**Kick-off: loan hand for forearm amputees**

A group of prosthetics clinics lends powered hands to people who wait for, or try out, their own. It wants a myoelectric prosthetic hand with a lockable flexion wrist, on a short forearm: left, medium size, 150 a year. Loan hands get knocked, forced and passed on, and the clinics repair them. This is a premium product; function comes before cost.

**Use**
- Wrap uneven objects, pinch, hold a key, carry a bag and point with one finger.
- 1.5 N m at the root of each digit, and from open to closed in 1.5 s. A grip must hold without power.
- The wearer turns and bends the wrist with the other hand. It locks in a middle position and 30° to either side.
- Carry 15 kg with the arm hanging and the wrist in the middle; 5 kg with the wrist bent and the forearm level.
- A knock on the back of a stretched finger does no damage.
- 16 hours and 500 grips on one 7.4 V battery, which the wearer changes with one hand.

**Size and mass**
- Wrist base to fingertip at most 200 mm; palm at most 95 mm across, thumb aside.
- Wrist joint at most 210 mm from the forearm's brim.
- At most 930 g with forearm and battery.

**Must fit**
- The limb in its roll-on liner: 62.6 mm across at the brim, 57 mm deep, tapering 6° a side, with a locking pin at its end.
- Two skin electrodes, 27 × 18 × 10 mm.
- The clinics' quick-disconnect wrist, with its 50 mm lamination ring and four-pole coaxial contact.

**Environment and care**
- Indoor and dry outdoor use. Sweat must not reach the electrics.
- The next wearer gets a new limb fit without new electrics.
- A clinic replaces a damaged digit within an hour, with hand tools.

Processes and suppliers are open.

---

## What the loads ask

- **Hook grip.** 15 kg over four fingers is 37 N each, about 21.5 mm from the knuckle axis: 0.8 N m. If one finger takes it all, 147 N × 21.5 mm = 3.2 N m.
- **Wrist.** A loan hand will be misused, so I size the lock for 15 kg with the forearm level: 150 N × 110 mm = 16.5 N m.
- **Limb.** With the arm hanging, load and hand pull about 160 N on the liner's pin. A bought 400 N shuttle lock takes that.

## Where five motors go

| Choice | Option | Verdict |
|---|---|---|
| Drive | One motor, tendons to all fingers | Wraps objects, but can't point |
| | A motor in each finger | The motor is 40 mm long, the first segment 30 or 35 mm |
| | **Motors in the palm, worm at each knuckle** | Fits, and holds without power |
| Wrist lock | Friction clamp on a 14 mm radius | 16.5 N m needs 1,180 N of friction, or 7,900 N of clamping at 0.15 |
| | **Slider in a slot** | Holds by shape |
| Battery | In the palm | 22.4 × 35.8 × 55 mm doesn't fit beside four motors |
| | **In the forearm, beside the liner lock** | Wrist axis 190 mm above the brim |
| Limb fit | Outer shell shaped to each wearer | Every loan needs the wiring moved |
| | **Separate inner socket** | Four screws at the brim |

## The digit drive

The bought motor is 12 mm across, with a 35:1 gearhead. A single-start worm of module 0.5 drives a 28-tooth wheel, so the ratio is 980:1.

- **Speed:** 12,500 rpm / 980 = 76°/s. A finger's 90° take 1.2 s.
- **Torque:** 7.6 mN m × 980 × 0.73 × 0.30 × 0.95 = 1.55 N m at 1.4 A.
- **Holding:** the lead angle is atan(0.5/6) = 4.8°, low enough for the greased worm to lock itself if its friction coefficient exceeds 0.08.
- **Thrust:** 1.5 N m / 7 mm = 214 N. Two bronze guides take it, and the worm floats on the motor shaft's flat, so it bypasses the gearhead's bearings.

The wheel is loose on the axle and pushes a brass cross pin through two jaws. A struck finger runs ahead of the wheel by up to 60°, and a flat spiral spring brings it back. A digit that is forced open shears the pin: 2 × 3.14 mm² × 235 MPa × 3 mm = 4.4 N m. That is above the 3.2 N m of the worst hook grip. A hole in the knuckle's tail lets a punch drive the remains out.

A fully open finger rests on the end of the knuckle's guard, so leaning on its first segment doesn't load the worm. A crossed link curls the fingertip as the knuckle turns. The fingers come in two patterns, with first segments of 30 and 35 mm.

## A thumb that swings

A palm motor would have to drive through the thumb's swivel. I turn the drive round: the motor lies in the thumb, and its worm walks round a wheel held fast in a forked bracket. The wearer swings the bracket through 58°, from key grip to opposition. Three sprung balls hold it: 3 × 14 N × 6.9 mm = 0.29 N m, against about 0.11 from the gaiter and the thumb's weight. A silicone gaiter covers the moving joint.

## A wrist that locks by shape

A half-round rotator of 14 mm radius has three slots 30° apart. A 2 mm slider enters one of them about 10.4 mm to the side of the axis, so it takes 16.5 N m / 10.4 mm = 1,600 N. As a cantilever from the cover ring's edge it bears about 530 MPa, which leaves aluminium 7075 no margin; stainless 420 at 34 HRC yields at 800. The slider moves 3.2 mm and then clears the rotator by about 0.2 mm. The end stops lie 0.8° past the outer slots, so that it always drops in.

Two short pivot pins, one from each side, leave the middle of the axis free for the cable.

## Materials and processes at 150 a year

This volume doesn't pay for injection or casting tools. Silicone moulds are simple enough.

| Pieces | Material | Process |
|---|---|---|
| Knuckles, thumb housing, chassis, wrist parts | aluminium 7075-T6 | milled, anodised; adapter turned first |
| Socket ring | aluminium 6061-T6 | turned |
| Worms, axles, discs | stainless 420 | turned, milled, hardened |
| Lock slider, thumb bracket | stainless 420 | milled, hardened |
| Worm wheels | phosphor bronze | turned, teeth gashed and hobbed |
| Bushes, thrust guides | phosphor bronze | turned |
| Cross pins | brass | turned |
| Pivot pins, pivot sleeves | stainless 303 | turned |
| Links | nickel silver | laser cut, reamed |
| Return springs | stainless 301 strip | bent, stress-relieved |
| Lock and detent springs | stainless 304 wire | coiled |
| Control board | FR4 | etched in four layers, soldered |
| Shells, back cover, panels, wheel caps, finger segments and tips, inner socket | PA12 | nylon powder printing |
| Grip pads, palm pad, gaiter, grommet | silicone | moulded |
| Foam pads | foam | laser cut |

Milling asks for inside radii, 2.1 mm in the chassis and wheel pockets. Printing allows sculpted 1.6 mm palm walls with tabs and wells in one piece, but its fits need milling or reaming.

Bought: gearmotors, quick disconnect, coaxial connector, liner lock, electrodes, battery, switches, plugs, seals, pins, inserts and screws.

## Current and cables

Five motors at 1.4 A would draw 7 A. The wrist plug has two 2.5 A poles each way, so the controller limits the total to 4.2 A and tightens three digits at a time.

The 3.2 mm wrist lead crosses the bending axis between the pivot pins, so bending doesn't pull it. Its plug passes slots in rotator and wrist plate, and a slit grommet then closes the plate. Each digit has one six-wire plug on the palm's board. The thumb's lead has 68 mm between its two grips and needs about 53 mm.

The inner socket is a closed cup that parts limb and sweat from the wiring; the electrodes' leads leave it through silicone seals. The battery sits on sprung contacts behind a panel with one captive 16 mm knob, which opens in about four turns.

## Building and repairing it

1. Build each finger as a unit: bushes, guides and worm, motor, wheel and spring, link, segment, axle and tip.
2. Fit palm shell, thumb, gaiter and wrist plate to the chassis, then the board, and the fingers with one screw each.
3. Fit out the forearm and stack the wrist on it.
4. Lower the open hand over the wrist lead, screw in the pivot pins, plug in and close the back.

To change a finger, remove five cover screws, pull one plug, peel off the palm pad and undo one screw. The hand stays on its wrist.

## Verdict against the brief

| Target | Verdict |
|---|---|
| Grips and pointing | Five separate drives, two thumb positions; grips to be tested |
| 1.5 N m a digit | 1.55 calculated at peak current, three digits at a time, with an assumed worm efficiency; to be tested |
| Closing in 1.5 s | 1.2 s calculated at free speed; to be tested with the drive's friction |
| Holds without power | Self-locking worm; to be tested under vibration |
| Wrist positions | Steps met: three, 30° apart; the middle one's lean is open. The hand turns 170° each way on the disconnect's 15° ratchet. Working both with the other hand is to be tested |
| 15 kg hanging, 5 kg bent | Lock and fingers calculated; whole load path to be tested |
| Knock on a finger | 60° of yield; to be tested |
| 16 h and 500 grips | 60 mA × 16 h + 500 × 0.8 mAh = 1,360 of 2,000 mAh; to be tested |
| One-handed battery change | To be tested with wearers |
| Hand length 200 mm | Met: under 180 mm |
| Palm 95 mm | Met: 86 mm |
| Brim to wrist 210 mm | Met: 190 mm |
| 930 g | **Missed:** estimated 1,060 g. Question to the clinics: may it weigh that and what the changes add, or which function should go? |
| Limb, electrodes, disconnect | Met: cup 62.6 mm wide, 57 mm deep, 6° a side; electrode pockets 28 × 19 mm; 50.1 mm bore for the 50 mm ring, with the four-pole contact |
| Sweat kept from electrics | Closed cup and seals; to be tested |
| New limb fit, same electrics | Met: only the inner socket, its inserts and the electrodes' foam are new |
| Digit replaced in an hour | Fingers to be tested. **Thumb missed:** the hand must leave its wrist, and the gaiter's silicone bond must cure again. The gaiter must be clamped instead of bonded, and the swivel pin must come out with the hand on its wrist; both have to be worked out and may cost room |
| Cost | Not costed |

Still open:
- The inner socket, its lock and the battery cause much of the excess mass, on which the clinics have yet to answer.
- In the middle wrist position the palm's axis still leans 23° toward its back, which leaves 7° toward the palm in the last one. Do the clinics want that middle? If not, the chassis's slanted foot must change.
- The link alone holds an open fingertip. It is estimated to yield at 59 N on the pad of the little or ring finger, and leaning on a tip can exceed that. The link must be made stronger; its section has to be calculated.

Trade-offs I accept:
- The slider has 0.1 mm of play in its slot and 0.1 mm in its groove: about 1.1°, or 3 mm at the fingertip.
- The finger joints are open, so the hand isn't waterproof.

Two points I don't accept, and they must change before any hand is lent:
- There is no manual release, so a hand that loses power stays closed. It can trap someone's fingers, so the fingers need a release that works by hand without power, still to be worked out and tested.
- 15 kg with the forearm level would bring the printed socket close to its strength, so that use stays at 5 kg. Since I expect that misuse, the socket must be thickened where it bears most; the thickness has to be calculated and tested to breaking, and adds mass.

The model doesn't have these two changes, the thumb's two or the stronger link yet: it still has the bonded gaiter, a swivel pin that comes out only with the hand off its wrist, the unthickened socket and the weak link, and it lacks the manual release.

design.py (build123d, millimetres) builds the pieces and their assembly, and ends with product, the parts list, where each made piece names the folder of its shop programs. Its other words: bodies: what moves as one, the first standing still; joins: how the copies of a body hold; joints: a tree, each at 0 in the pose drawn; stops: copies that meet at the end of a range; loops: pins that close a linkage; couples: gears, screws, belts and cables; followers: pushed along until they touch; springs: their two ends; cables: drawn only; order: each copy with the way it comes from, and how far; show: about six seconds of the product at work; stands: false if it is held, hung or bolted down; mounted: what a wall, door or bench holds; slings: cloth or cord fast to two bodies; carries: the load of its use; yearly: how many are made in a year; spec: the ratings, loads, sizes and flows of such a product; drives: what moves each axis; tools: tool points with their payload. Part 1 of 4:

FILE: design.py
"""Myoelectric left hand with five worm drives and a lockable flexion wrist, on a forearm stub."""

import math
from bisect import bisect
from functools import cache
from itertools import accumulate
from typing import NamedTuple

from build123d import *


# ---- Forearm, on the floor. Rows: height, x of the centre, radius
ARM_ROWS = [(0, 4.5, 48), (17, 4.1, 46.7), (34, 3.7, 45.2), (51, 3.3, 43.5), (68, 2.7, 41.7), (85, 2.1, 39.8), (102, 1.3, 37.8), (119, 0.5, 36), (136, 0, 34.6), (153, 0, 33.8), (170, 0, 33.3)]
ARM_TOP, ARM_WALL, ARM_SEAM_AT, ARM_SEAM = 170, 2.4, -9, (0.5, 0.3)
RING_D, RING_Z, RING_H, RING_FLOOR, RING_HOLE = 61, 146, 20, 2.5, 40  # socket ring
RING_WAIST, RING_GROOVES = 53, [(2.5, 8.5), (15.5, 18.5)]
LAMINATION_D = 50  # standard lamination ring of a quick-disconnect wrist
RING_BORE = LAMINATION_D + 0.1
ARM_SCREWS, ARM_SCREW_Z, ARM_SCREW_START, ARM_SCREW_R = 5, 158, -50.5, 33
BATTERY_PANEL = dict(facing=150, rise=4.2, outline=[(-21, 41), (21, 41), (21, 121), (-21, 121)])
SERVICE_PANEL = dict(facing=253, rise=1.2, outline=[(-23, 63), (25, 63), (25, 91), (18.5, 118.5), (-23, 118.5)])
PANEL_CORNER, PANEL_SCREW_Z, PANEL_SCREW_PITCH, HATCH_Z = 8, 68, 20, 74
# Two 103450 cells, 20 x 34 x 50, with 0.8 for swelling and a 3 mm board, in a 0.8 case. Places are counted outward, toward the battery's panel
BATTERY, BATTERY_X, BATTERY_Z, BATTERY_PLAY, BOX_WALL = (22.4, 35.8, 55), 19.8, 89, 0.4, 1.6
BATTERY_SOCKET, CONTACT_Z, CONTACT_PITCH, CONTACT_OUT, HARNESS_WINDOW = (14, 6, 6), 106, 7, 0.5, (11, 5.8)
BATTERY_FIN, FIN_Z, BATTERY_FOAM_SQUEEZE = (5, 12, 2.5), 74, 1
PANEL_HOOK, PANEL_RIBS = (33.4, 12, 2.5), (-9, 9)  # x, width, reach
KNOB_X, KNOB_Z, KNOB_D, KNOB_H, KNOB_BOSS, KNOB_NECK, KNOB_THREAD, KNOB_FLOAT = 46, 53, 16, 6, 32, (3, 8), 3, 3.6
LIMB_X, LIMB_R, LIMB_DEPTH, LIMB_TAPER, LIMB_DOME, LIMB_WALL, BRIM_R, SKIRT_H = ARM_ROWS[0][1], 31.3, 57, 6, 20, 2.4, 4, 10  # inner socket, shaped to each wearer
BRIM_T, LIMB_RIBS, LIMB_RIB_T, LIMB_RIB_TOP, BELT_T, BELT_Z = 3.5, (0, 45, 135, 180, 225, 315), 1.6, 42, 2, (37, 46)
LINER_LOCK, LINER_PIN_D, FUNNEL, FUNNEL_D, FUNNEL_L = (20, 14), 6.5, (20, 1.2), 12, 7
RELEASE_AT, RELEASE_Z, RELEASE_R, RELEASE_D, RELEASE_BARREL, RELEASE_HOLE = 10, 68, 40, 14, 8, 16
LIMB_SCREWS, LIMB_SCREW_R, LIMB_SCREW_Z, LIMB_INSERT_R = 4, 47.2, 5.5, 44.5
ELECTRODE, ELECTRODE_AT, ELECTRODE_R, ELECTRODE_Z, FOAM = (10, 18, 27), (90, 270), 32.2, 25, (16, 25, 3)  # over flexors and extensors
ELECTRODE_LEAD_X, ELECTRODE_LEAD_D, SEAL_D, SEAL_L, SEAL_SQUEEZE = 2, 1.2, 5.6, 6, 0.6  # the lead's plug passes the seal's bore
COAXIAL_BLOCK, ELECTRODE_PORT, SUPPLY_PORT, SWITCH_PORT, PORT_Y = (22, 6), (5, 2.9, 4.25), (10.2, 5.2, 6), (6, 3.4, 5), 6.5
SWITCH_AT, FITTING_R, FITTING_Z, FITTING_WALL, FITTING_D, FITTING_PITCH = 50, 38.5, 80, 3, 8, 0.75

# ---- Wrist, from its pivot
PIVOT_Z, PIVOT_D, PIVOT_HEAD, PIVOT_HEAD_T, PIVOT_SLOT = 190, 4, 5.5, 1.6, (1, 0.9)
PIVOT_RUN, PIVOT_SEAT, PIVOT_THREAD, PIVOT_RELIEF = PIVOT_D - 0.03, 7.6, 5, (2.3, 1)
WRIST_R, COVER_TOP, COVER_EDGE, BASE_TOP, BASE_BOTTOM = 21, -5.1, 3, -9, -12
NECK_R, NECK_BOTTOM, COLLAR_R, COLLAR_ROUND, COLLAR_TOP, COLLAR_BOTTOM, ADAPTER_BORE = 18, -13.8, 22.5, 6, -19, -21, 22.5
PLUG_D, PLUG_PILOT, PLUG_TOP, PLUG_SCREW_R, PLUG_SCREW_SEAT = 40, 38, -19.5, 14.8, -15  # standard quick disconnect
PLUG_SCREW_HEAD, TURN_RANGE = 4.8, 170
COVER_SCREWS = (18.6, 25.2)  # pitches
COLLAR_GROOVES, COLLAR_GROOVE, RIM_NOTCH_AT, RIM_NOTCH_R, RIM_NOTCH_D = (-16.5, -19.2), (0.4, 0.25), 37, 21.5, 2.5
DOWEL_D, DOWEL_L, DOWEL_SUNK, DOWEL_DRILL, DOWEL_SLIP = 2, 6, 3.3, 3.8, 2.05
BASE_DOWELS, ROTATOR_DOWELS, FOOT_DOWELS = [(14, -7.6), (-14, 7.6)], [(0, -6.5), (0, 6.5)], [(-5.5, -10.2), (-5.5, 10.2)]
LUG_W, LUG_IN, LUG_OUT, LUG_TOP, LUG_ROUND, LUG_BEVEL, LUG_LEAD = 10.4, 10.7, 15.7, 4.3, 4, 1.5, 0.6
ROTATOR_R, ROTATOR_W, ROTATOR_HUB, HUB_R, FLANGE_V = 14, 16, 10.6, 4.4, 4.6
ROTATOR_SCREWS, WIRE_SLOT = (15, 10.4), (20, 4.4)
LOCK_STEP, LOCK_TRAVEL, SLIDER_T, SLIDER_W, LOCK_PLAY = 30, 3.2, 2, 20.7, 0.1
LOCK_OVERRUN = 0.8  # the wrist's stops lie this angle past its outer slots, so that the slider always drops in
TOOTH_X, BAR_X, WINDOW_X, LIP = -9.4, -15.3, 15.6, (2.2, 8, 0.9)
TAB_X, TAB_STEP, TAB_END, TAB_W, TAB_SEAT, TAB_BOTTOM, TAB_BEVEL = 24.3, 27, 29, 14, -12.2, -15.5, 1.5
LOCK_SPRING_D, LOCK_WIRE, LOCK_SPRING_X, LOCK_SPRING_Z, SPRING_GUIDE_D = 2.5, 0.35, 14, -10.4, 1.5
LOCK_SPRING_L, SPRING_SLOT = TAB_X - LOCK_SPRING_X, LOCK_SPRING_D + 0.2

# ---- Wrist plate: u toward the back of the hand, v along its normal
PLATE_TILT, PLATE_V, PLATE_RIM, PLATE_EDGE, PLATE_T = 25, 7, 1.4, 1, 3
PLATE_U, PLATE_HALF, PLATE_STEP, PLATE_BLEND = 3.7, (24.5, 29.4), 3.4, 15
FOOT_SCREWS = [(-9.5, -14.5), (-2.5, -14.5), (-2.5, 14.5)]
PLUG_SLOT, WRIST_LEAD_D, GROMMET_RIM = (12.6, WIRE_SLOT[1]), 3.2, (0.9, 0.8)  # the wrist lead's plug passes the slot

# ---- Palm: x toward its back, y toward the thumb, z along the motors
PALM_LEAN, SHELL_WALL, SEAM_X, SEAM_SLOPE, SEAM_GAP = 53, 1.6, -1.9, 2.7, 0.2
SEAM_STEP_X, SEAM_STEP_Z, SEAM_STEP_V = -12, 13, 44
# Rows over the wrist plate: v, u from and to, y from and to, fullness of the four quarters, widest u
PALM_ROWS = [
    (8.4, -20.4, 27.8, -29, 29, (2.55, 2.55, 2.55, 2.55), 3.7),
    (15, -16.8, 30.1, -32, 31.5, (2.5, 3, 3.4, 2.5), 6),
    (23, -12.4, 32.9, -35.8, 34.3, (2.5, 3.2, 4.3, 2.4), 9.5),
    (33, -7, 36.5, -39.4, 37, (2.6, 3.4, 5, 2.3), 14),
    (45, -0.7, 41, -42, 40, (3.1, 3.8, 5.5, 2.3), 20),
    (58, 6.2, 46.8, -43, 42.5, (3.8, 5, 6, 2.3), 26.5),
    (71, 13.1, 52, -43, 43, (4.2, 5.5, 6, 2.3), 33),
    (87, 21.6, 57.3, -43, 43, (4.2, 5.5, 6, 2.3), 41),
]
SIDE_SCREWS = [(-6, 13, -1), (-7.3, 35.5, -1), (-8.2, 55, -1), (-8.3, 61, 1), (-8.7, 70, 1)]  # x, z, side
TAB_DEPTH, TAB_T, TAB_R = 1.3, 3.3, 2.9
PALM_SCREWS, PALM_SCREW_X, WELL_D, WELL_WALL = [(-6, 11.5), (19.2, 65)], -21.2, 6.2, 1.2  # under the pad
BUTTON_AT = (-13, 33)
FLUTE_R, FLUTE_DEPTH, FLUTE_START, FLUTE_END = 8, 1.1, 36, 74  # on the back, between the fingers
PALM_PAD = [(-16, 6.5, 4), (-0.5, 6.5, 3), (-3, 21, 30), (0.5, 46, 14), (13, 56, 20), (34, 58.5, 3), (34, 77, 2.5), (21, 78, 4), (17, 81, 4), (3, 81, 3), (-1, 73.5, 3), (-17, 73.5, 3), (-23, 65.2, 3), (-34.3, 65.2, 2.5), (-34.3, 55, 15), (-27, 31, 60)]  # y, z, radius
PAD_PROUD, PAD_SUNK = 0.7, 0.5
PEGS, PEG_D, PEG_HEAD, PEG_HEAD_T, PLUG_SQUEEZE = [(-14, 19), (-20, 33), (-9, 43), (-24, 50), (-10, 60), (8, 63), (28, 63)], 3, 4, 0.7, 0.2
GROOVE_W, GROOVE_DEPTH, GROOVE_HALF, CROSS_GROOVES, BALL_OF_THUMB, ROUND_GROOVES = 1.2, 0.4, 33, (54, 58, 62, 70.5), (14, 28), (23, 27.5, 32, 36.5)

# ---- Chassis and board
CHASSIS_X, WEB_X, RIM_X, FOOT_X, CHASSIS_BEVEL, INSIDE_R = -18.8, -16.3, -7.6, -4, 2, 2.1
FOOT_Z, FOOT_TOP, FOOT_GAP, LUG_Z, HEEL = 4, 15, 9, 33.4, (-14.5, 8, 9.2)
ULNAR_EDGE = [(-19, FOOT_Z), (-25.5, 20), (-31, 38), (-34.5, 53), (-34.5, 60)]
RADIAL_EDGE = [(24, LUG_Z), (24, 50), (34.5, 64), (34.5, 70)]
BEVELS = [([*ULNAR_EDGE[:-1], (ULNAR_EDGE[-1][0], 70)], 1), ([RADIAL_EDGE[2], (RADIAL_EDGE[-1][0], 80)], -1)]  # line, side of the metal
BAY = [(-20.8, 16), (-3, 16), (-3, 10), (3, 10), (3, 30.5), (9, 30.5), (9, 39.5), (21.5, 39.5), (21.5, 50.8), (28.5, 60.5), (-19, 60), (-19, 51.5), (-31.6, 51.5), (-28.6, 38.6)]
WEB = [(-21.6, 18.5), (3, 18.5), *BAY[4:8], (21.5, 53), (16.4, 53), (16.4, 60), *BAY[10:12], (-23.3, 51.5), (-23.3, 44.6), (-29.8, 44.6), BAY[-1]]  # the bay's floor, between three ledges
RADIO_WINDOW, PLUG_WAY, BOARD_BOSS = [(-6, 48), (16, 48), (16, 66.5), (-0.5, 66.5), (-0.5, 59), (-6, 59)], (8.4, 13.5), 5
CLIP_AT, CLIP_TURN, CLIP_REACH, CLIP_W, CLIP_T, LEAD_EDGE = (7.4, 27.8), -35, 3.6, 4, 0.5, 1.5  # for the thumb's lead
BOARD_X, BOARD_T = -14.8, 1
BOARD = [(-20.2, 17), (2.3, 17), (2.3, 31.2), (8.3, 31.2), (8.3, 40.2), (20.8, 40.2), (20.8, 51), (26.6, 59.4), (-18.3, 59.4), (-18.3, 50.8), (-30.6, 50.8), (-27.9, 38.8)]
BOARD_SCREWS = [(-4.6, 38.5), (-25.6, 47.3), (19, 56)]
# y, z, turn. All lie between the wrist and the motors' ends, open to the back
SOCKETS = {"little": (-17.85, 30.4, 90), "ring": (-11.35, 30.4, 90), "middle": (-4.85, 30.4, 90), "index": (3.35, 35, 0), "thumb": (-3.1, 21, 0), "wrist": (-14, 22.2, 0), "button": (2.5, 40.9, 0)}
MOTOR_SOCKET, WRIST_SOCKET, BUTTON_SOCKET, PLUG_RISE, WRIST_PLUG_W = (8, 4.5, 4.7), (11.1, 4.5, 4.9), (4, 2.9, 4.25), 1.5, 3.3

# ---- Worm drive, the same in all five digits: x toward the back, y along the axle, z along the motor.
MODULE, TEETH, FACE, BACKLASH, PRESSURE = 0.5, 28, 4.5, 0.03, 20
WORM_PD, WORM_HALF, JOURNAL_D, JOURNAL_END, DRIVE_DEPTH = 6, 4, 4.5, 6.3, 4.5
WHEEL_R, LEAD = MODULE * TEETH / 2, math.pi * MODULE
WORM_X, LEAD_ANGLE = WHEEL_R + WORM_PD / 2, math.degrees(math.atan(MODULE / WORM_PD))
RIM_R, THREAD_THINNED, FLANK_SLOPE = 7.6, 0.1, math.tan(math.radians(PRESSURE))  # what the steel thread gives up, the bronze tooth gains
THROAT_R, THROAT_W, THROAT_STOCK = WORM_PD / 2 - MODULE, 3, 0.13
WORM_CHAMFER, JOURNAL_RUN, GUIDE_FIT = 0.7, JOURNAL_D - 0.04, 0.01
GUIDE_D, GUIDE_L, GUIDE_FLOOR, GUIDE_END, GUIDE_HOLE, GUIDE_TAPER = 7.5, 2.8, 0.77, 7.1, 3.2, (1, 0.5)  # the taper clears the reamer's lead
GUIDE_CHAMFER = 0.5  # clears the wheel's rim
MOTOR_D, MOTOR_L, NOSE_D, NOSE_PITCH, SHAFT_D, SHAFT_FLAT, SHAFT_L = 12, 40, 8, 0.5, 3, 1, 4.7
NOSE_THREAD_END = 2 * NOSE_PITCH - GUIDE_END  # two pitches past the nose
AXLE_D, AXLE_HALF, SQUARE, SQUARE_L, AXLE_THREAD, AXLE_CHAMFER = 6, 7.55, 4.2, 1.6, 4, 0.2
AXLE_RUN, SQUARE_HOLE, SQUARE_DEPTH = AXLE_D - 0.04, SQUARE + 0.03, SQUARE_L + 0.05
BUSH_D, BUSH_L, BUSH_FLANGE, BUSH_FLANGE_W = 8, 2.5, 10, 0.5
BUSH_PRESS, FLANGE_ROOM = BUSH_D + 0.03, BUSH_FLANGE + 0.3
HUB_END, JAW_D, SPRING_HUB_D, DOG_Z, DOG_D, DOG_ANGLE, YIELD = 4.95, 10, 10, 3.5, 2, 52, 60
DOG_L, DOG_CHAMFER, DOG_PRESS, DOG_KNURL = JAW_D, 0.25, DOG_D + 0.02, 3
STRIP_T, STRIP_W, STRIP_Z, STRIP_BEND, COIL_R, COIL_STEP, HALF_TURNS = 0.35, 2.2, -3.45, 1.6, 5.2, 0.26, 8
HOOK_ANGLE, HOOK_L, HOOK_SLOT, LEG_L, LEG_ANGLE = 110, 0.25, 1.7, 6.1, 22

# ---- Knuckle
KNUCKLE_W, GUARD_R, GUARD_EDGE, GUARD_END, HEAD_R, KNUCKLE_BACK, GUARD_BLEND = 15, 16.5, 4, -2.5, 9.5, 15.2, 8
MOTOR_Z, STEP_Z, TAIL_Z, SEAT_X, TAIL_X, MOUNT_Z, MOUNT_GRIP, MOUNT_HEAD = -11, -13, -26, -3, 3.7, -18, 2.8, 6
SHIM_T = 0.2  # picked from 0.1 to 0.3, to leave the worm 0.03 to 0.08 of end play
MOTOR_FACE = MOTOR_Z + SHIM_T
POCKET_W, POCKET_HALF, POCKET_X, MESH_HALF, MESH_X, POCKET_R = 10.2, 8.3, 5.3, 6.2, 7.7, 2.1
DRIFT_D, DRIFT_X, DRIFT_END = 2, 1.3, 14.5  # a punch through the tail drives the cross pin out into this recess
CAP_FLOOR, CAP_EDGE, CAP_TOP, CAP_NOTCH = -6.5, -2.3, 2.5, -3.5
LINK_PIVOT, LINK_T, LINK_EYE, LINK_SLOT, LINK_SLOT_X, PIN_D, PIN_Y = (4, 11), 2.5, 2.2, 2.8, 7.8, 2, -5
LINK_HOLE, PIN_FLOOR = PIN_D + 0.05, PIN_Y - 0.8
DISC_D, DISC_Y, DISC_T, DISC_PCD, DISC_HOLE = 14, 10.05, 1, 10.8, 1.5
STAR_D, STAR_T, LOBE_W, LOBE_ROOT, SPACER_D = 12.8, 1.25, 3, 1.15, 8

# ---- Fingers
FINGER_W, CHEEK_IN, CHEEK_R, JOINT_R, JOINT_W, TONGUE_W, TONGUE_R, FINGER_PLAY = 20, 7.75, 10.3, 5.7, 17.2, 11.6, 5.2, 0.25
SLEEVE_D, SLEEVE_HEAD, SLEEVE_HEAD_T, SLEEVE_Y, JOINT_SCREW_HEAD, TIE_SCREW, TIE_BOSS = 3.3, 5, 0.8, 7.8, 4.5, (-1, -4.6, 7), 4
SLEEVE_THREAD, SLEEVE_KEY, SLEEVE_KEY_DEPTH, TIP_BORE = 6, 2, 1.5, SLEEVE_D + 0.2
FINGER_RANGE, RIB_DEPTH, RIB_GAP, TIP_WIDEST = (5, 95), 0.4, 0.5, 0.7
STOP_Y, STOP_Z = 1.7, (10.8, 17)


class Pattern(NamedTuple):
    """The sizes in which the two kinds of finger differ."""

    length: float  # knuckle to middle joint
    pin: tuple  # the link's pin in the fingertip
    link: float
    bow: tuple  # of the link: span, height, width
    shoulder: tuple  # the slanted rear edge of the fingertip: on its back, on its pad side
    pad: tuple  # x of its bed, z where it begins
    rows: tuple  # z, x from and to, half width, fullness


OUTER = Pattern(30, (-9.5, 7.5), 29.2, (18.5, 4, 3.8), ((5.4, 3), (-5.8, 16.8)), (-1.2, 19), ((1, -7.2, 5.6, 8.6, 3.6), (12, -6.6, 5.1, 8.6, 3.4), (20, -5.8, 4.7, 8.3, 3.2), (30, -5.6, 4.2, 7.8, 2.9), (39, -4.5, 3.8, 7, 2.6), (45.3, -3.2, 3.6, 6.2, 2.4)))
INNER = Pattern(35, (-7.5, 10), 34.5, (20, 3.4, 3.4), ((7, 2.6), (-8.4, 16)), (-1.5, 19), ((1, -9.4, 7.1, 8.6, 3.6), (10, -9, 6.7, 8.6, 3.4), (17, -8.6, 6.2, 8.5, 3.2), (25, -8.1, 5.6, 8.1, 2.9), (33, -7, 4.8, 7.5, 2.6), (39.3, -5, 4.2, 6.6, 2.4)))


class Finger(NamedTuple):
    at: tuple  # the knuckle in the palm
    splay: float
    bent: float
    kind: Pattern


FINGERS = {
    "little": Finger((-11.2, -31.5, 79), 6, 63, OUTER),
    "ring": Finger((-7.2, -10.5, 87), 2, 48.5, OUTER),
    "middle": Finger((-5.8, 10.5, 94.5), -2, 28, INNER),
    "index": Finger((-9, 31.5, 90.5), -6, 5.5, INNER),
}
FINGER_PITCH = 21
DIGITS = [*FINGERS, "thumb"]

# ---- Thumb: x outward, z toward its tip
SWIVEL, SWIVEL_D, LATERAL, THUMB_R, THUMB_OPEN, THUMB_RANGE = (-14, 18, 24.2), 5, 28, 18, 15, (8, 68)
OPPOSED = 86  # the thumb's pad stands midway between those of index and middle finger
SWIVEL_Z, SWIVEL_L, SWIVEL_END, BARREL_BORE, DISC_ROOM = 7.5, 32, 41, SWIVEL_D + 0.05, DISC_D + 0.3
BARREL_R, BARREL_PLAY, FORK_H, FORK_FLOOR, FORK_FLARE, STOP_NOSE, THUMB_DOG = 6, 0.2, 18, 7.2, 0.6, 7, 25
BALL_D, DETENT_D, DETENT_HOLE, DETENT_SPRING_D, DETENT_WIRE = 3, 2.5, 7.8, 3, 0.6  # the detents are 90 degree countersinks
DETENT_PILOT, DETENT_DEPTH, DETENT_BORE, DETENTS_Z = 1, 1.3, BALL_D + 0.1, (19.8, 23.8, 27.8)
THUMB_ROWS = [(13.2, -6.6, 17.6, -9.6, 9.6, (3, 5, 5, 3), 3), (24, -6.2, 18.2, -9.6, 9.6, (2.8, 5, 5, 2.8), 3), (34, -1, 18.6, -9.2, 9.2, (2.5, 3, 3, 2.5), 7.5), (44, -0.5, 19, -9.8, 9.8, 2.4, 9), (54, -1, 18.6, -10.2, 10.2, 2.3, 9), (62, -1.5, 17, -9.6, 9.6, 2.2, 7.5), (71, -1.5, 14.5, -8.4, 8.4, 2.2, 6)]
THUMB_PAD = [(-6, 40), (2.2, 43), (2.2, 57.5), (9, 61), (12, 75), (-6, 75)]
THUMB_WRAP, THUMB_WRAP_T, WRAP_RIBS = [(0, 42), (9, 44.5), (9, 61), (0, 61)], 1.2, (4.2, 5.8, 7.4)  # the pad runs on round the sides
LEAD_START, LEAD_WAY, LEAD_D, LEAD_GRIP, LEAD_ROOM = (12.2, 2), (4.8, -4.6), 1.6, 1.5, 6  # the motor's lead turns back behind it and runs down a slot
LEAD_GROOVE_X = SEAT_X - LEAD_GRIP / 2
STEADY_SCREW = (75, 37.5)  # angle round the motor, z
GAITER_WALL, GAITER_LIP, GAITER_FOOT = 1.3, 3, 1.1
CHANNEL_WALL, CHANNEL_PLAY = 1.2, 0.15  # of the channel that holds the lip
CHASSIS_WAY = [(-50, 0), (24.4, 0), (24.4, 47), (36, 63), (-50, 63)]  # y, z: there the chassis backs the lip
GAITER_FOLDS = [(1.8, 3, [(2, -21), (-8, -17.5), (-12, -12), (-11.5, -4), (-7, 6), (-5, 15), (13, 15)]), (-0.9, 3, [(-17, -12), (-17, -3), (-11, 9)])]
CUFF_Z, CUFF_WALL, FOLD_X, FOLD_Z = 18.5, 1.1, 2, 30
BEAD_H, BEAD_DEPTH, BEAD_GRIP = 2, 0.5, 0.7  # moulded 6% smaller than its groove
GAITER_ROWS = [
    (-22.5, -8, 5, 3, 10.5, 2.2, -1), (-20.5, -19, 10.5, -2, 13.5, 2.3, -4), (-16, -33, 15.5, -9.5, 15, 2.5, -7), (-10, -42, 18, -15, 15, (2.8, 3.2, 2.6, 2.6), -9),
    (-3, -44, 18.6, -19, 14, (3, 3.4, 2.4, 2.3), -10), (4, -44, 19, -19.5, 12.4, (3.2, 3.4, 2.4, 2.3), -10), (11, -42, 20, -18, 12.4, (3, 3.2, 2.4, 2.4), -8),
    (18, -33, 20.4, -15.5, 12.3, (3, 3, 2.6, 2.5), -4), (24, -20, 20.2, -13, 12, (2.8, 3, 3, 2.6), 1), (29, -8.5, 19.9, -11.3, 11.1, (2.6, 3.4, 3.4, 2.6), 4.5), (35, -1.65, 19.5, -10.05, 10.05, (2.5, 3, 3, 2.5), 7.7),
]

# ---- Screws: head diameter and depth of the countersunk ones
COUNTERSUNK = {1.8: (3.4, 0.8), 2: (3.8, 0.9), 2.5: (5.6, 1.55), 3: (6.72, 1.86)}
CLEARANCE = {1.8: 2, 2: 2.2, 2.5: 2.7, 3: 3.2}
PITCH = {1.8: 0.8, 2: 0.4, 2.5: 0.45, 3: 0.5}

M3_THREAD, M3_DRILL = 5.8, 7  # depths of blind holes
LEAD_IN = 0.3  # chamfer at the mouth of a bore

UP = (Align.CENTER, Align.CENTER, Align.MIN)
DOWN = (Align.CENTER, Align.CENTER, Align.MAX)


# ---------------------------------------------------------------- Frames and linkage


def turned(point, angle):
    c, s = math.cos(math.radians(angle)), math.sin(math.radians(angle))
    return (point[0] * c - point[1] * s, point[0] * s + point[1] * c)


def facing(point, way):
    """A place whose z axis points that way."""
    return Plane(Vector(point), z_dir=Vector(way)).location


def linkage(finger):
    """The crossed four-bar: the middle joint's angle, and the link's direction from the knuckle's x axis."""
    kind = finger.kind
    joint = Vector(turned((0, kind.length), finger.bent))
    span, arm = Vector(LINK_PIVOT) - joint, math.hypot(*kind.pin)
    swing = math.acos((span.length**2 + arm**2 - kind.link**2) / (2 * span.length * arm))
    tip = math.degrees(math.atan2(span.Y, span.X) - swing - math.atan2(kind.pin[1], kind.pin[0]))
    way = joint + Vector(turned(kind.pin, tip)) - Vector(LINK_PIVOT)
    return (tip - finger.bent) % 360, math.degrees(math.atan2(way.Y, way.X))


ACROSS, BACK_ACROSS = Rot(-90, 0, 0), Rot(90, 0, 0)  # z along +y, z along -y
WRIST = Pos(0, 0, PIVOT_Z)
PLATE = WRIST * Rot(0, PLATE_TILT, 0)
PALM = WRIST * Rot(0, PALM_LEAN, 0)
PLATE_IN_PALM = Rot(0, PLATE_TILT - PALM_LEAN, 0)
SEATS = {name: Pos(f.at) * Rot(f.splay, 0, 0) for name, f in FINGERS.items()}
BRACKET_IN_PALM = Pos(SWIVEL) * Rot(0, 0, 90 + LATERAL)
THUMB_IN_BRACKET = Pos(THUMB_R, 0, 0) * Rot(0, THUMB_OPEN, 0)
THUMB_IN_PALM = BRACKET_IN_PALM * THUMB_IN_BRACKET
THUMB_AXLE = Rot(180, 0, 0) * Rot(0, -THUMB_DOG, 0) * ACROSS
WALL_Y = SWIVEL[1] - BARREL_R - BARREL_PLAY
BALL_R = BARREL_R - DETENT_D / 2 + BALL_D / math.sqrt(2)
LEAD_BEND = math.dist(LEAD_START, LEAD_WAY) / 2
LEAD_TURN = Pos((Vector(LEAD_START) + Vector(LEAD_WAY)) / 2 + (0, 0, MOTOR_L - MOTOR_Z)) * Rot(0, 0, math.degrees(math.atan2(LEAD_WAY[1] - LEAD_START[1], LEAD_WAY[0] - LEAD_START[0])))
THUMB_MOUNT = facing((SEAT_X - MOUNT_GRIP - 0.5, 0, -MOUNT_Z), (-1, 0, 0))
STEADY = Pos(WORM_X, 0, STEADY_SCREW[1]) * Rot(0, 0, STEADY_SCREW[0]) * facing((MOTOR_D / 2 + 3, 0, 0), (1, 0, 0))
DETENT_SPRING_L = DETENT_HOLE + BARREL_R + BARREL_PLAY - BALL_R - BALL_D / 2


# ---------------------------------------------------------------- Sculpted bodies


def fold_height(x, z, folds):
    """folds: height, half width, and the crest's line in x and z."""
    def off(a, b):
        along = min(max(((x - a[0]) * (b[0] - a[0]) + (z - a[1]) * (b[1] - a[1])) / math.dist(a, b) ** 2, 0), 1)
        return math.dist((x, z), [p + (q - p) * along for p, q in zip(a, b)])

    return sum(height * math.exp(-((min(map(off, line, line[1:])) / wide) ** 2)) for height, wide, line in folds)


def section_at(z, x0, x1, y0, y1, n0, n1, n2, n3, mid, folds=()):
    """A closed outline across z, widest at x = mid. n is the fullness of each quarter: 2 an ellipse, 6 nearly square."""
    fine = []
    for k in range(801):
        c, s, n = math.cos(k * math.pi / 400), math.sin(k * math.pi / 400), (n0, n1, n2, n3)[min(k // 200, 3)]
        x = mid + ((x1 if c > 0 else x0) - mid) * round(abs(c), 12) ** (2 / n)
        fine.append((x, (y0 + y1) / 2 + math.copysign((y1 - y0) / 2 * round(abs(s), 12) ** (2 / n), s)))
    run = [0, *accumulate(map(math.dist, fine, fine[1:]))]
    points, count = [], 72 if folds else 36
    for k in range(count):
        i = bisect(run, s := run[-1] * k / count) - 1
        share = (s - run[i]) / (run[i + 1] - run[i])
        x, y = (a + (b - a) * share for a, b in zip(fine[i], fine[i + 1]))
        points.append(Vector(x, y + fold_height(x, z, folds) * max(2 * (y - y0) / (y1 - y0) - 1, 0), z))
    return Wire([Edge.make_spline(points, periodic=True, parameters=list(range(count + 1)))])


def evenly(rows, count):
    """Rows at even steps, on curves through the given ones that never overshoot them."""
    steps = [math.hypot(b[0] - a[0], max(abs(v - u) for u, v in zip(a[1:5], b[1:5]))) for a, b in zip(rows, rows[1:])]
    rates = [[(v - u) / h for u, v in zip(a, b)] for a, b, h in zip(rows, rows[1:], steps)]
    slopes = [rates[0], *([2 * p * q / (p + q) if p * q > 0 else 0 for p, q in zip(a, b)] for a, b in zip(rates, rates[1:])), rates[-1]]
    for i in range(count):
        s, k = i * sum(steps) / (count - 1), 0
        while k < len(steps) - 1 and s > steps[k]:
            s, k = s - steps[k], k + 1
        t, h = s / steps[k], steps[k]
        yield [(1 + 2 * t) * (1 - t) ** 2 * a + t * (1 - t) ** 2 * h * p + t * t * (3 - 2 * t) * b + t * t * (t - 1) * h * q for a, b, p, q in zip(rows[k], rows[k + 1], slopes[k], slopes[k + 1])]


def body(rows, wall=0, dome=0, ends=(0, 0), count=18, folds=()):
    """A smooth solid along z through rows (z, x0, x1, y0, y1, fullness, widest x). wall: so far inside them. dome: rounds the last end over this depth. ends: moves the first and last row along z. folds: on its +y side."""
    rows = [[*r[:5], *(r[5] if isinstance(r[5], tuple) else [r[5]] * 4), r[6]] for r in rows]
    near = [(rows[max(k - 1, 0)], rows[min(k + 1, len(rows) - 1)]) for k in range(len(rows))]
    rows = [[r[0], *(r[i] + wall * min(math.hypot(1, (b[i] - a[i]) / (b[0] - a[0])), 2.2) * (1 if i % 2 else -1) for i in range(1, 5)), *r[5:]] for r, (a, b) in zip(rows, near)]
    rows[0][0] += ends[0]
    rows[-1][0] += ends[1]
    if dome:
        last, before = rows.pop(), rows[-1]
        for share in (1, 0.95, 0.85, 0.7, 0.5, 0.3, 0.12):
            z = last[0] - wall - (dome - wall) * (1 - math.sqrt(1 - share**2))
            r = [a + (b - a) * (z - before[0]) / (last[0] - before[0]) for a, b in zip(before, last)]
            rows.append([z, *(r[9] + (x - r[9]) * share for x in r[1:3]), r[3] * share, r[4] * share, *r[5:]])
    return Solid.make_loft([section_at(*r, folds) for r in evenly(rows, count)])


def rim_of_skin(part):
    """The edges at which cuts end a sculpted skin."""
    *cuts, skin = part.faces().sort_by(SortBy.AREA)
    return [edge for edge in skin.edges() if edge in ShapeList(cuts).edges()]


def block(x, y, z):
    return Solid.make_box(x[1] - x[0], y[1] - y[0], z[1] - z[0], Plane((x[0], y[0], z[0])))


def prism(points, y0, y1):
    """An outline in x and z, from y0 to y1."""
    return Solid.extrude(Face(Wire.make_polygon([(x, y0, z) for x, z in points])), (0, y1 - y0, 0))


def rod(d, z0, z1, at=Location()):
    return at * Solid.make_cylinder(d / 2, z1 - z0, Plane((0, 0, z0)))


def lead_in(d, at, size=LEAD_IN):
    """The chamfer of a bore whose mouth lies at that place and looks along its z."""
    return at * Solid.make_cone(d / 2 - 0.1, d / 2 + size, size + 0.1, Plane((0, 0, -size - 0.1)))


def countersink(d, depth, at):
    """The hole for a countersunk screw whose head's top lies at that place, with room above it."""
    head, hole = COUNTERSUNK[d][0] / 2, CLEARANCE[d] / 2
    half = Face(Wire.make_polygon([(0, 0, 2.5), (head, 0, 2.5), (head, 0, 0), (hole, 0, hole - head), (hole, 0, -depth), (0, 0, -depth)]))
    return at * Solid.revolve(half, 360, Axis.Z)


# ---------------------------------------------------------------- Worm drive


def housing_outline(guard):
    """The side view of a knuckle, or of the thumb's housing, before its steps are cut."""
    with BuildSketch() as outline:
        with BuildLine():
            if guard:
                start = (KNUCKLE_BACK, -math.sqrt(GUARD_R**2 - KNUCKLE_BACK**2))
                Polyline((-HEAD_R, 0), (-HEAD_R, TAIL_Z), (KNUCKLE_BACK, TAIL_Z), start)
                ThreePointArc(start, (GUARD_R, 0), turned((GUARD_R, 0), 104))
                Line(turned((GUARD_R, 0), 104), turned((HEAD_R, 0), 119))
                RadiusArc(turned((HEAD_R, 0), 119), (-HEAD_R, 0), -HEAD_R)
            else:
                Polyline((-HEAD_R, 0), (-HEAD_R, TAIL_Z), (KNUCKLE_BACK, TAIL_Z), (KNUCKLE_BACK, HEAD_R - 1.6), (KNUCKLE_BACK - 1.6, HEAD_R), (0, HEAD_R))
                RadiusArc((0, HEAD_R), (-HEAD_R, 0), -HEAD_R)
        make_face()
        if guard:
            fillet(outline.vertices().group_by(Axis.X)[-1].sort_by(Axis.Y)[-1], GUARD_BLEND)
    return outline.sketch


def housing(guard):
    half = KNUCKLE_W / 2
    with BuildPart() as part:
        extrude(Plane.XZ * housing_outline(guard), amount=half, both=True)
        sides = part.faces().filter_by(Plane.XZ).edges()
        fillet([e for e in sides if e.center().X > (8 if guard else KNUCKLE_BACK - 0.1)], GUARD_EDGE)
        # Lead-in for the fork that goes over the head
        chamfer([e for e in part.faces().filter_by(Plane.XZ).edges() if e.geom_type == GeomType.CIRCLE and abs(e.radius - HEAD_R) < 0.01], LEAD_IN)
        # Seat on the chassis, motor face, end of the guard
        add(block((-20, SEAT_X), (-10, 10), (-30, STEP_Z)), mode=Mode.SUBTRACT)
        add(block((TAIL_X, 20), (-10, 10), (-30, MOTOR_FACE)), mode=Mode.SUBTRACT)
        if guard:
            add(block((-20, GUARD_END), (-10, 10), (POCKET_HALF, 20)), mode=Mode.SUBTRACT)
        # Pocket for the wheel, in four depths
        for floor, low, high in ((GUARD_END, -POCKET_HALF, 20), (DRIFT_X, -POCKET_HALF, DRIFT_END), (POCKET_X, -POCKET_HALF, POCKET_HALF), (MESH_X, -MESH_HALF, MESH_HALF)):
            with BuildSketch(Plane.YZ.offset(floor)), Locations((0, (low + high) / 2)):
                RectangleRounded(POCKET_W, high - low, POCKET_R)
            extrude(amount=-20, mode=Mode.SUBTRACT)
        add(rod(DRIFT_D, TAIL_Z, 0, Pos(0, DOG_Z)), mode=Mode.SUBTRACT)
        # Seats of the bushes, H7
        add(rod(BUSH_D, -half, half, ACROSS), mode=Mode.SUBTRACT)
        for side in (ACROSS, BACK_ACROSS):
            add([rod(FLANGE_ROOM, half - BUSH_FLANGE_W, half, side), lead_in(BUSH_D, side * Pos(0, 0, half - BUSH_FLANGE_W))], mode=Mode.SUBTRACT)
        # Bore for worm and guides, the motor's thread, the mounting screw
        add(rod(GUIDE_D, MOTOR_FACE, GUIDE_END, Pos(WORM_X, 0, 0)), mode=Mode.SUBTRACT)
        add([rod(NOSE_D, MOTOR_FACE, NOSE_THREAD_END, Pos(WORM_X, 0, 0)), lead_in(NOSE_D, facing((WORM_X, 0, MOTOR_FACE), (0, 0, -1)))], mode=Mode.SUBTRACT)
        add(rod(3, SEAT_X, TAIL_X, facing((0, 0, MOUNT_Z), (1, 0, 0))), mode=Mode.SUBTRACT)
        if guard:
            with BuildSketch(Plane.YZ.offset(LINK_SLOT_X)), Locations((0, POCKET_HALF + 9.3)):
                SlotOverall(20, LINK_SLOT, rotation=90)
            extrude(amount=-20, mode=Mode.SUBTRACT)
            add(rod(PIN_D, PIN_FLOOR, half, Pos(LINK_PIVOT[0], 0, LINK_PIVOT[1]) * ACROSS), mode=Mode.SUBTRACT)
    return part.part


def make_knuckle():
    return housing(guard=True)


def make_thumb_housing():
    return housing(guard=False)


def make_wheel_cap():
    """Closes the pocket toward the palm, beside the way of the spring's leg, and is notched for the link."""
    with BuildPart() as part:
        with BuildSketch(Plane.YZ.offset(CAP_FLOOR)):
            RectangleRounded(POCKET_W - 0.1, 2 * POCKET_HALF - 0.1, POCKET_R)
        extrude(amount=-HEAD_R - CAP_FLOOR)
        extrude(Plane.XZ * housing_outline(guard=True), amount=POCKET_W, both=True, mode=Mode.INTERSECT)
        add(block((-20, 0), (CAP_EDGE, POCKET_W), (-20, CAP_TOP)), mode=Mode.INTERSECT)
        add(rod(2 * (RIM_R + 0.3), -POCKET_W, POCKET_W, ACROSS), mode=Mode.SUBTRACT)
        add(block((-20, 0), (-LINK_T / 2 - 0.2, LINK_T / 2 + 0.2), (CAP_NOTCH, CAP_TOP)), mode=Mode.SUBTRACT)
    return part.part


def drive_hole():
    """The D of the motor shaft, with 0.03 of play."""
    r, flat = SHAFT_D / 2 + 0.03, SHAFT_FLAT + 0.02
    start = math.degrees(math.acos(flat / r))
    return [turned((r, 0), start + (360 - 2 * start) * k / 24) for k in range(25)]


def make_worm():
    """Stainless, hardened to 52 HRC; its journals are ground and its flanks polished."""
    tip, root = WORM_PD / 2 + MODULE, WORM_PD / 2 - 1.25 * MODULE
    gap = lambda r: LEAD / 4 + THREAD_THINNED / 2 + (r - WORM_PD / 2) * FLANK_SLOPE
    groove = Face(Wire.make_polygon([(root, 0, -gap(root)), (tip + 0.1, 0, -gap(tip + 0.1)), (tip + 0.1, 0, gap(tip + 0.1)), (root, 0, gap(root))]))
    one_turn = Solid.sweep(groove, Wire([Edge.make_helix(LEAD, LEAD, WORM_PD / 2)]), is_frenet=True)
    with BuildPart() as part:
        Cylinder(tip, 2 * WORM_HALF, rotation=(0, 0, 100))
        chamfer(part.edges().filter_by(GeomType.CIRCLE), WORM_CHAMFER)
        for k in range(-3, 3):
            add(Pos(0, 0, k * LEAD) * one_turn, mode=Mode.SUBTRACT)
        Cylinder(JOURNAL_RUN / 2, 2 * JOURNAL_END)
        chamfer([part.edges().sort_by(Axis.Z)[k] for k in (0, -1)], 0.15)
        with BuildSketch(Plane.XY.offset(-JOURNAL_END)):
            Polygon(*drive_hole(), align=None)
        extrude(amount=DRIVE_DEPTH, mode=Mode.SUBTRACT)
    return part.part


def make_thrust_guide():
    with BuildPart() as part:
        Cylinder((GUIDE_D - GUIDE_FIT) / 2, GUIDE_L, align=DOWN)
        chamfer(part.edges().sort_by(Axis.Z)[-1], *GUIDE_TAPER, reference=part.faces().filter_by(GeomType.CYLINDER)[0])
        chamfer(part.edges().sort_by(Axis.Z)[0], GUIDE_CHAMFER)
        Hole(GUIDE_HOLE / 2)
        add(rod(JOURNAL_D, -GUIDE_L, -GUIDE_FLOOR), mode=Mode.SUBTRACT)
    return part.part


def make_axle_bush():
    """The flange stops it in its seat and takes the disc's thrust; the other end takes the wheel's."""
    with BuildPart() as part:
        Cylinder(BUSH_PRESS / 2, BUSH_L, align=DOWN)
        chamfer(part.edges().sort_by(Axis.Z)[0], LEAD_IN)
        Cylinder(BUSH_FLANGE / 2, BUSH_FLANGE_W, align=DOWN)
        Hole(AXLE_D / 2)
        chamfer(part.edges().filter_by(GeomType.CIRCLE).group_by(SortBy.RADIUS)[0], LEAD_IN)
    return part.part


def gap_section(z):
    """What a hob of the worm's size cuts in the plane z as it rolls with the wheel. x is measured from the hob's axis; its corner rounds the root."""
    def flank(x, side, rolled=1):
        r, rise = math.hypot(x, z), LEAD / math.tau
        along = side * (LEAD / 4 + (BACKLASH - THREAD_THINNED) / 2 - (r - WORM_PD / 2) * FLANK_SLOPE) + rise * math.atan2(z, x)
        touch = rolled * (x - WORM_PD / 2) / (side * FLANK_SLOPE * x / r + rise * z / r**2)
        return Vector(*turned((WORM_X - x, touch), math.degrees((along - touch) / WHEEL_R)), z)

    deepest, outside = WORM_PD / 2 + 1.25 * MODULE - THROAT_STOCK * (2 * z / THROAT_W) ** 2, WORM_X - RIM_R - 0.05
    a, b = ([flank(deepest, side, 0.5), *(flank(deepest + (outside - deepest) * share, side) for share in (0.3, 0.65, 1))] for side in (1, -1))
    return Wire([Edge.make_spline(a), Edge.make_line(a[-1], b[-1]), Edge.make_spline(b[::-1]), Edge.make_three_point_arc(b[0], (flank(deepest, 1, 0) + flank(deepest, -1, 0)) / 2, a[0])])


@cache
def toothed_rim():
    """Gashed along the helix, then throated in the middle: there the flanks wrap round the worm, and touch it along lines."""
    throat, run = [gap_section(k * THROAT_W / 6) for k in range(-3, 4)], (FACE - THROAT_W) / 2 + 0.05
    beyond = lambda z: Pos(0, 0, z) * Rot(0, 0, math.degrees(z * MODULE / WORM_PD / WHEEL_R))
    gap = Solid.make_loft([beyond(-run) * throat[0], beyond(-run / 2) * throat[0], *throat, beyond(run / 2) * throat[-1], beyond(run) * throat[-1]])
    with BuildPart() as rim:
        Cylinder(RIM_R, FACE)
        Torus(WORM_X, THROAT_R, mode=Mode.SUBTRACT)
        add([place * gap for place in PolarLocations(0, TEETH, 180 / TEETH)], mode=Mode.SUBTRACT)
    return rim.part


def jaw_gap(free):
    """What the cross pin sweeps as the finger runs ahead of the wheel."""
    with BuildSketch() as gap:
        for angle in {0, -free / 2, -free}:
            Rectangle(DOG_D, 2 * JAW_D, rotation=angle)
        for side in (0, 180) if free else ():
            Polygon((0, 0), turned((0, JAW_D), side - free), turned((0, JAW_D), side), align=None)
    return gap.sketch


@cache
def spring_path():
    """The return spring's strip on the wheel: radial leg, a flat spiral of half circles, and a hook. The leg points LEG_ANGLE ahead of the finger."""
    radii = [COIL_R + k * COIL_STEP for k in reversed(range(HALF_TURNS))]
    start = radii[0] + COIL_STEP
    knee = (start + STRIP_BEND, -STRIP_BEND)
    edges = [Edge.make_line((knee[0] + LEG_L, knee[1]), knee), Edge.make_tangent_arc(knee, (-1, 0), (start, 0))]
    for r in radii:
        at, way = edges[-1] @ 1, edges[-1] % 1
        edges.append(Edge.make_tangent_arc(at, way, at - Vector(2 * r * way.Y, 0)))
    knee, tail = (Vector(turned(arm, HOOK_ANGLE)) for arm in ((STRIP_BEND, 0), (0, HOOK_L)))
    knee += (COIL_R - STRIP_BEND, 0)
    edges += [Edge.make_tangent_arc(edges[-1] @ 1, (0, 1), knee), Edge.make_line(knee, knee + tail)]
    return [Pos(0, 0, STRIP_Z) * Rot(0, 0, DOG_ANGLE - LEG_ANGLE - 90) * edge for edge in edges]


def spring_hub(slotted):
    """The spring's hook lies round one flank of a slot through the hub's wall."""
    r, inside = SPRING_HUB_D / 2, STRIP_BEND - STRIP_T / 2
    centre = Vector(turned((r - inside, 0), 90 - HOOK_ANGLE))
    flank, wall = centre.Y + inside, centre.Y + inside + HOOK_SLOT
    with BuildSketch() as hub:
        if slotted:
            with BuildLine():
                nose = CenterArc(centre, inside, 90 - HOOK_ANGLE, HOOK_ANGLE)
                slot = Polyline(nose @ 1, (1, flank), (1, wall), (math.sqrt(r**2 - wall**2), wall))
                ThreePointArc(slot @ 1, (-r, 0), nose @ 0)
            make_face()
        else:
            Circle(r)
    return Rot(0, 0, DOG_ANGLE - LEG_ANGLE + HOOK_ANGLE - 180) * hub.sketch

def wheel(free):
    with BuildPart() as part:
        add(toothed_rim())
        add(rod(JAW_D, 0, HUB_END))
        extrude(spring_hub(free), amount=HUB_END, dir=(0, 0, -1))
        extrude(Plane.XY.offset(DOG_Z - DOG_D / 2) * jaw_gap(free), amount=JAW_D, mode=Mode.SUBTRACT)
        Hole(AXLE_D / 2)
        add([lead_in(AXLE_D, side * Pos(0, 0, HUB_END)) for side in (Location(), Rot(180, 0, 0))], mode=Mode.SUBTRACT)
    return part.part


def make_finger_wheel():
    return wheel(YIELD)


def make_thumb_wheel():
    return wheel(0)


def make_return_spring():
    """9.6 N mm a radian, and stress-relieved at 300 C. Wound up by 190 degrees it holds the finger open with 32 N mm, five times the finger's weight.
    With the finger folded, and its first turn lying on the hub, it bears 960 MPa, and 1040 in its bends, which have an inside radius of four thicknesses; the strip springs back from 1310."""
    path = Wire(spring_path())
    with BuildPart() as part:
        with BuildSketch(Plane(path @ 0, x_dir=(0, 0, 1), z_dir=path % 0)):
            Rectangle(STRIP_W, STRIP_T)
        sweep(path=path)
    return part.part


def make_axle():
    """It slides through bushes and wheel, and the two discs keep it there. Axle and discs are tempered to 34 HRC and yield at 800 MPa; the squares bear 250 when the cross pin shears."""
    with BuildPart() as part:
        Cylinder(AXLE_RUN / 2, 2 * (AXLE_HALF + SQUARE_L))
        chamfer(part.edges().filter_by(GeomType.CIRCLE), AXLE_CHAMFER)
        for side in (Location(), Rot(180, 0, 0)):
            with BuildSketch(side * Pos(0, 0, AXLE_HALF)):
                Circle(AXLE_D)
                Rectangle(SQUARE, SQUARE, mode=Mode.SUBTRACT)
            extrude(amount=SQUARE_L, mode=Mode.SUBTRACT)
            add(rod(2, AXLE_HALF + SQUARE_L - AXLE_THREAD, AXLE_HALF + SQUARE_L, side), mode=Mode.SUBTRACT)
        Hole(0.8)
        add(rod(DOG_D, -AXLE_D, AXLE_D, Pos(0, 0, DOG_Z) * ACROSS), mode=Mode.SUBTRACT)
    return part.part


def make_cross_pin():
    """The digit's shear pin: brass, which parts on both sides of the axle at 235 MPa, or 4.4 N m. Its middle is knurled; a new one goes in once that is driven out."""
    with BuildPart() as part:
        Cylinder(DOG_PRESS / 2, DOG_L)
        chamfer(part.edges().filter_by(GeomType.CIRCLE), DOG_CHAMFER)
    return part.part


def star(play=0):
    """Six lobes between the disc's holes, which carry the torque into the cheek."""
    with BuildSketch() as lobes:
        for angle in (0, 60, 120):
            SlotOverall(STAR_D + 2 * play, LOBE_W + 2 * play, rotation=angle)
        fillet([v for v in lobes.vertices() if abs(math.hypot(v.X, v.Y) - LOBE_W - 2 * play) < 0.01], LOBE_ROOT - play)
    return lobes.sketch


def make_knuckle_disc():
    depth = DISC_Y - AXLE_HALF
    with BuildPart() as part:
        Cylinder(DISC_D / 2, DISC_T, align=DOWN)
        chamfer(part.edges().sort_by(Axis.Z)[-1], 0.2)
        with PolarLocations(DISC_PCD / 2, 6, start_angle=30):
            Hole(DISC_HOLE / 2)
        extrude(Plane.XY.offset(-DISC_T) * star(), amount=-STAR_T)
        add(rod(SPACER_D, -depth, -DISC_T))
        with Locations((0, 0, -depth)):
            Box(SQUARE_HOLE, SQUARE_HOLE, SQUARE_DEPTH, align=UP, mode=Mode.SUBTRACT)
        add(countersink(2, depth, Location()), mode=Mode.SUBTRACT)
    return part.part


def disc_seats(axle, play):
    """Windows and recesses for the two discs of an axle."""
    with BuildPart() as seats:
        for side in (Location(), Rot(180, 0, 0)):
            extrude(side * Pos(0, 0, DISC_Y) * star(play), amount=CHEEK_IN - 2 - DISC_Y)
            add(rod(DISC_ROOM, DISC_Y - DISC_T, DISC_Y + 1, side))
    return axle * seats.part


# ---------------------------------------------------------------- Fingers


def first_segment(kind):
    length, half, joint, slot = kind.length, FINGER_W / 2, JOINT_W / 2, TONGUE_W / 2 + FINGER_PLAY
    fuller = 0.45 * (length - OUTER.length)
    rows = [(-11.5, -12, 18, half - 1.1), (-7, -12, 18.5, half - 0.25), (-2, -11.6, 19, half), (8.5, -10, 15.3 + fuller / 2, half), (16, -8.7, 12.1 + fuller, half - 0.3), (length - 6, -7, 8.9 + fuller / 4, joint + 0.3), (length, -6.4, 6.8, joint), (length + 6.5, -6.4, 6.4, joint - 0.8)]
    on_joint = lambda angle: (JOINT_R * math.cos(math.radians(angle)), length + JOINT_R * math.sin(math.radians(angle)))
    with BuildSketch(Plane.XZ) as side:
        with Locations((0, length)):
            Circle(JOINT_R)
        Polygon((-CHEEK_R, 0), (CHEEK_R, 0), (11.2, 3.6 + fuller), (21, 11 + fuller * 1.6), (21, 16), on_joint(32), on_joint(165), (-CHEEK_R, length - 16.5), align=None)
        Circle(CHEEK_R)
    with BuildPart() as room:
        Cylinder(GUARD_R + 0.3, 2 * CHEEK_IN, rotation=(90, 0, 0))
        fillet(room.edges().filter_by(GeomType.CIRCLE), GUARD_EDGE + FINGER_PLAY)
        add(block((-15, 0), (-CHEEK_IN, CHEEK_IN), (-5, 11)))
        add(prism([(-15, 10), (10, 10), (10.3, 15), (6.6, length - 6.5), (3.5, length - 3.6), (9, length - 3.6), (9, length + 8), (-15, length + 8)], -slot, slot))
        add(rod(2 * (TONGUE_R + 0.4), -slot, slot, Pos(0, 0, length) * ACROSS))
        # Two blocks shut the gripping side but for the link's way. Open, they rest on the end of the guard, so that leaning on a finger doesn't load its drive
        foot, head = (turned((GUARD_END, z), -FINGER_RANGE[0]) for z in STOP_Z)
        for y in ((-half, -STOP_Y), (STOP_Y, half)):
            add(prism([(-16, foot[1]), foot, head, (-6.3, length - 13.5), (-16, length - 13.5)], *y), mode=Mode.SUBTRACT)
        # Notch for the return spring's leg
        leg = [ACROSS * Rot(0, 0, -DOG_ANGLE) * Pos(spring_path()[0] @ 0 + spring_path()[0] % 0 * along) for along in (3.5, -0.5)]
        (x0, z0), (x1, z1) = [(p.position.X + STRIP_T / 2, p.position.Z + 0.05) for p in leg]
        add(prism([(x0, z0), (x1, z1), (x1 - 0.8, z1), (x1 - 0.8, z0)], STRIP_Z - STRIP_W, -STOP_Y))
    with BuildPart() as part:
        add(body([(z, x0, x1, -w, w, (4, 5, 5, 4), 0) for z, x0, x1, w in rows]))
        extrude(side.sketch, amount=half + 1, both=True, mode=Mode.INTERSECT)
        fillet(rim_of_skin(part), 1)
        add(room.part, mode=Mode.SUBTRACT)
        add(disc_seats(Rot(0, -DOG_ANGLE, 0) * ACROSS, 0.05), mode=Mode.SUBTRACT)
        pivot = Pos(0, 0, length) * ACROSS
        add(rod(SLEEVE_D + 0.1, -half, half, pivot), mode=Mode.SUBTRACT)
        add([rod(SLEEVE_HEAD + 0.3, SLEEVE_Y - 0.1, half, pivot), rod(JOINT_SCREW_HEAD + 0.3, -half, 0.1 - SLEEVE_Y, pivot)], mode=Mode.SUBTRACT)
    return part.part


def make_short_segment():
    return first_segment(OUTER)


def make_long_segment():
    return first_segment(INNER)


@cache
def tip_skin(kind, wall=0):
    return body([(z, x0, x1, -w, w, n, (x0 + x1) / 2 + TIP_WIDEST) for z, x0, x1, w, n in kind.rows], wall, dome=4.2, ends=(-wall, 0), count=26)


@cache
def pad_bed(kind):
    """The room that the pad takes from the fingertip, with two pegs that key it in."""
    x, z = kind.pad
    with BuildPart() as bed:
        with BuildSketch(Plane.XZ) as side:
            Polygon((-14, z - 3.5), (x - 0.6, z), (x + 0.6, 50), (-14, 50), align=None)
            fillet(side.vertices().sort_by(Axis.Y)[1], 3)
        extrude(amount=12, both=True)
        for along in (6, 14):
            add(rod(3, -2, 2, facing((x, 0, z + along), (1, 0, 0))))
    return bed.part


def pad_grooves(kind):
    """They run out over the end of the finger."""
    start, end = kind.pad[1] + 3.5, kind.rows[-1][0] + 1
    blades = [Pos(0.5, 0, 0) * Rot(0, 0, angle) * block((-14, -3), (-RIB_GAP / 2, RIB_GAP / 2), (start, end)) for angle in (-60, -44, -27, -9, 9, 27, 44, 60)]
    return [blade - tip_skin(kind, RIB_DEPTH) for blade in blades]


def fingertip(kind):
    (back, heel), half = map(Vector, kind.shoulder), TONGUE_W / 2
    along = (heel - back).normalized()
    ahead = Vector(along.Y, -along.X)
    flat = lambda *points: [(p.X, p.Y) for p in points]
    behind = flat(back - along * 8, heel + along * 12, heel + along * 12 - ahead * 30, back - along * 8 - ahead * 30)
    with BuildSketch(Plane.XZ) as tongue:
        pin, eye = Vector(kind.pin), LINK_EYE + 0.2
        low, high, top = Vector(turned((1, 0), 209)), Vector(turned((1, 0), 160)), Vector(turned((1, 0), 12))
        with BuildLine():
            ThreePointArc(top * TONGUE_R, (0, -TONGUE_R), low * TONGUE_R)
            Line(low * TONGUE_R, pin + low * eye)
            RadiusArc(pin + low * eye, pin + high * eye, eye)
            Polyline(pin + high * eye, heel - along * 0.9, heel - along * 2.2 + ahead, back + along * 2.6 + ahead, top * TONGUE_R)
        make_face()
    with BuildPart() as fork:
        extrude(tongue.sketch, amount=half, both=True)
        add(prism([(3, -2), (7, -4), (7, -9), (-15, -9), (-15, 20), (3, 20)], -1.5, 1.5) & prism(behind, -2, 2), mode=Mode.SUBTRACT)
        add(rod(TIE_BOSS, -2, 2, Pos(TIE_SCREW[0], 0, TIE_SCREW[2]) * ACROSS))
    with BuildPart() as part:
        add(tip_skin(kind))
        add(prism(behind, -12, 12), mode=Mode.SUBTRACT)
        fillet(rim_of_skin(part), 0.5)
        add(pad_bed(kind), mode=Mode.SUBTRACT)
        add(fork.part)
        add(rod(TIP_BORE, -half, half, ACROSS), mode=Mode.SUBTRACT)
        add(rod(PIN_D, -half, half, Pos(kind.pin[0], 0, kind.pin[1]) * ACROSS), mode=Mode.SUBTRACT)
        # The screw that ties the two walls of the fork, through a solid boss
        tie = Pos(TIE_SCREW) * BACK_ACROSS
        add(countersink(1.8, 4, tie) & block((-9, 9), (-half, half), (0, 15)), mode=Mode.SUBTRACT)
        add(rod(1.45, -half + TIE_SCREW[1], 0, tie), mode=Mode.SUBTRACT)
    return part.part


def grip_pad(kind):
    with BuildPart() as part:
        add(tip_skin(kind))
        add(pad_bed(kind), mode=Mode.INTERSECT)
        add(pad_grooves(kind), mode=Mode.SUBTRACT)
    return part.part


def make_slim_tip():
    return fingertip(OUTER)


def make_broad_tip():
    return fingertip(INNER)


def make_slim_pad():
    return grip_pad(OUTER)


def make_broad_pad():
    return grip_pad(INNER)


def link_outline(kind):
    """Bowed round the worm wheel."""
    span, height, width = kind.bow
    with BuildSketch() as outline:
        SlotArc(Edge.make_three_point_arc((0, 0), (span / 2, -height), (span, 0)), width)
        with Locations(((span + kind.link) / 2, 0)):
            SlotCenterToCenter(kind.link - span, width)
        with Locations((0, 0), (kind.link, 0)):
            Circle(LINK_EYE)
        fillet([v for v in outline.vertices() if abs(v.X - span) < 2 and v.Y < 0], 2)
    return outline.sketch


def link(kind):
    with BuildPart() as part:
        extrude(link_outline(kind), amount=LINK_T)
        with Locations((0, 0), (kind.link, 0)):
            Hole(LINK_HOLE / 2)
    return part.part


def make_short_link():
    return link(OUTER)


def make_long_link():
    return link(INNER)


def make_pivot_sleeve():
    """The joint's screw seats on its end, so that the cheeks aren't squeezed."""
    length = 2 * SLEEVE_Y
    with BuildPart() as part:
        Cylinder(SLEEVE_D / 2, length, align=DOWN)
        Cylinder(SLEEVE_HEAD / 2, SLEEVE_HEAD_T, align=UP)
        chamfer([part.edges().sort_by(Axis.Z)[k] for k in (0, -1)], 0.2)
        Hole(0.8)
        add(rod(2, -length, SLEEVE_THREAD - length), mode=Mode.SUBTRACT)
        with BuildSketch(Plane.XY.offset(SLEEVE_HEAD_T)):
            RegularPolygon(SLEEVE_KEY / 2 + 0.02, 6, major_radius=False)
        extrude(amount=-SLEEVE_KEY_DEPTH, mode=Mode.SUBTRACT)
    return part.part


# ---------------------------------------------------------------- Thumb


@cache
def thumb_skin(wall=0):
    return body(THUMB_ROWS, wall, dome=8, ends=(-wall, 0), count=26)


@cache
def thumb_bed():
    with BuildPart() as bed:
        add([prism(THUMB_PAD, -14, 14), prism(THUMB_WRAP, -14, 14) - thumb_skin(THUMB_WRAP_T)])
        add(rod(3.5, -2, 2.5, facing((9.8, 0, 64), (1, 0, 0))))
    return bed.part
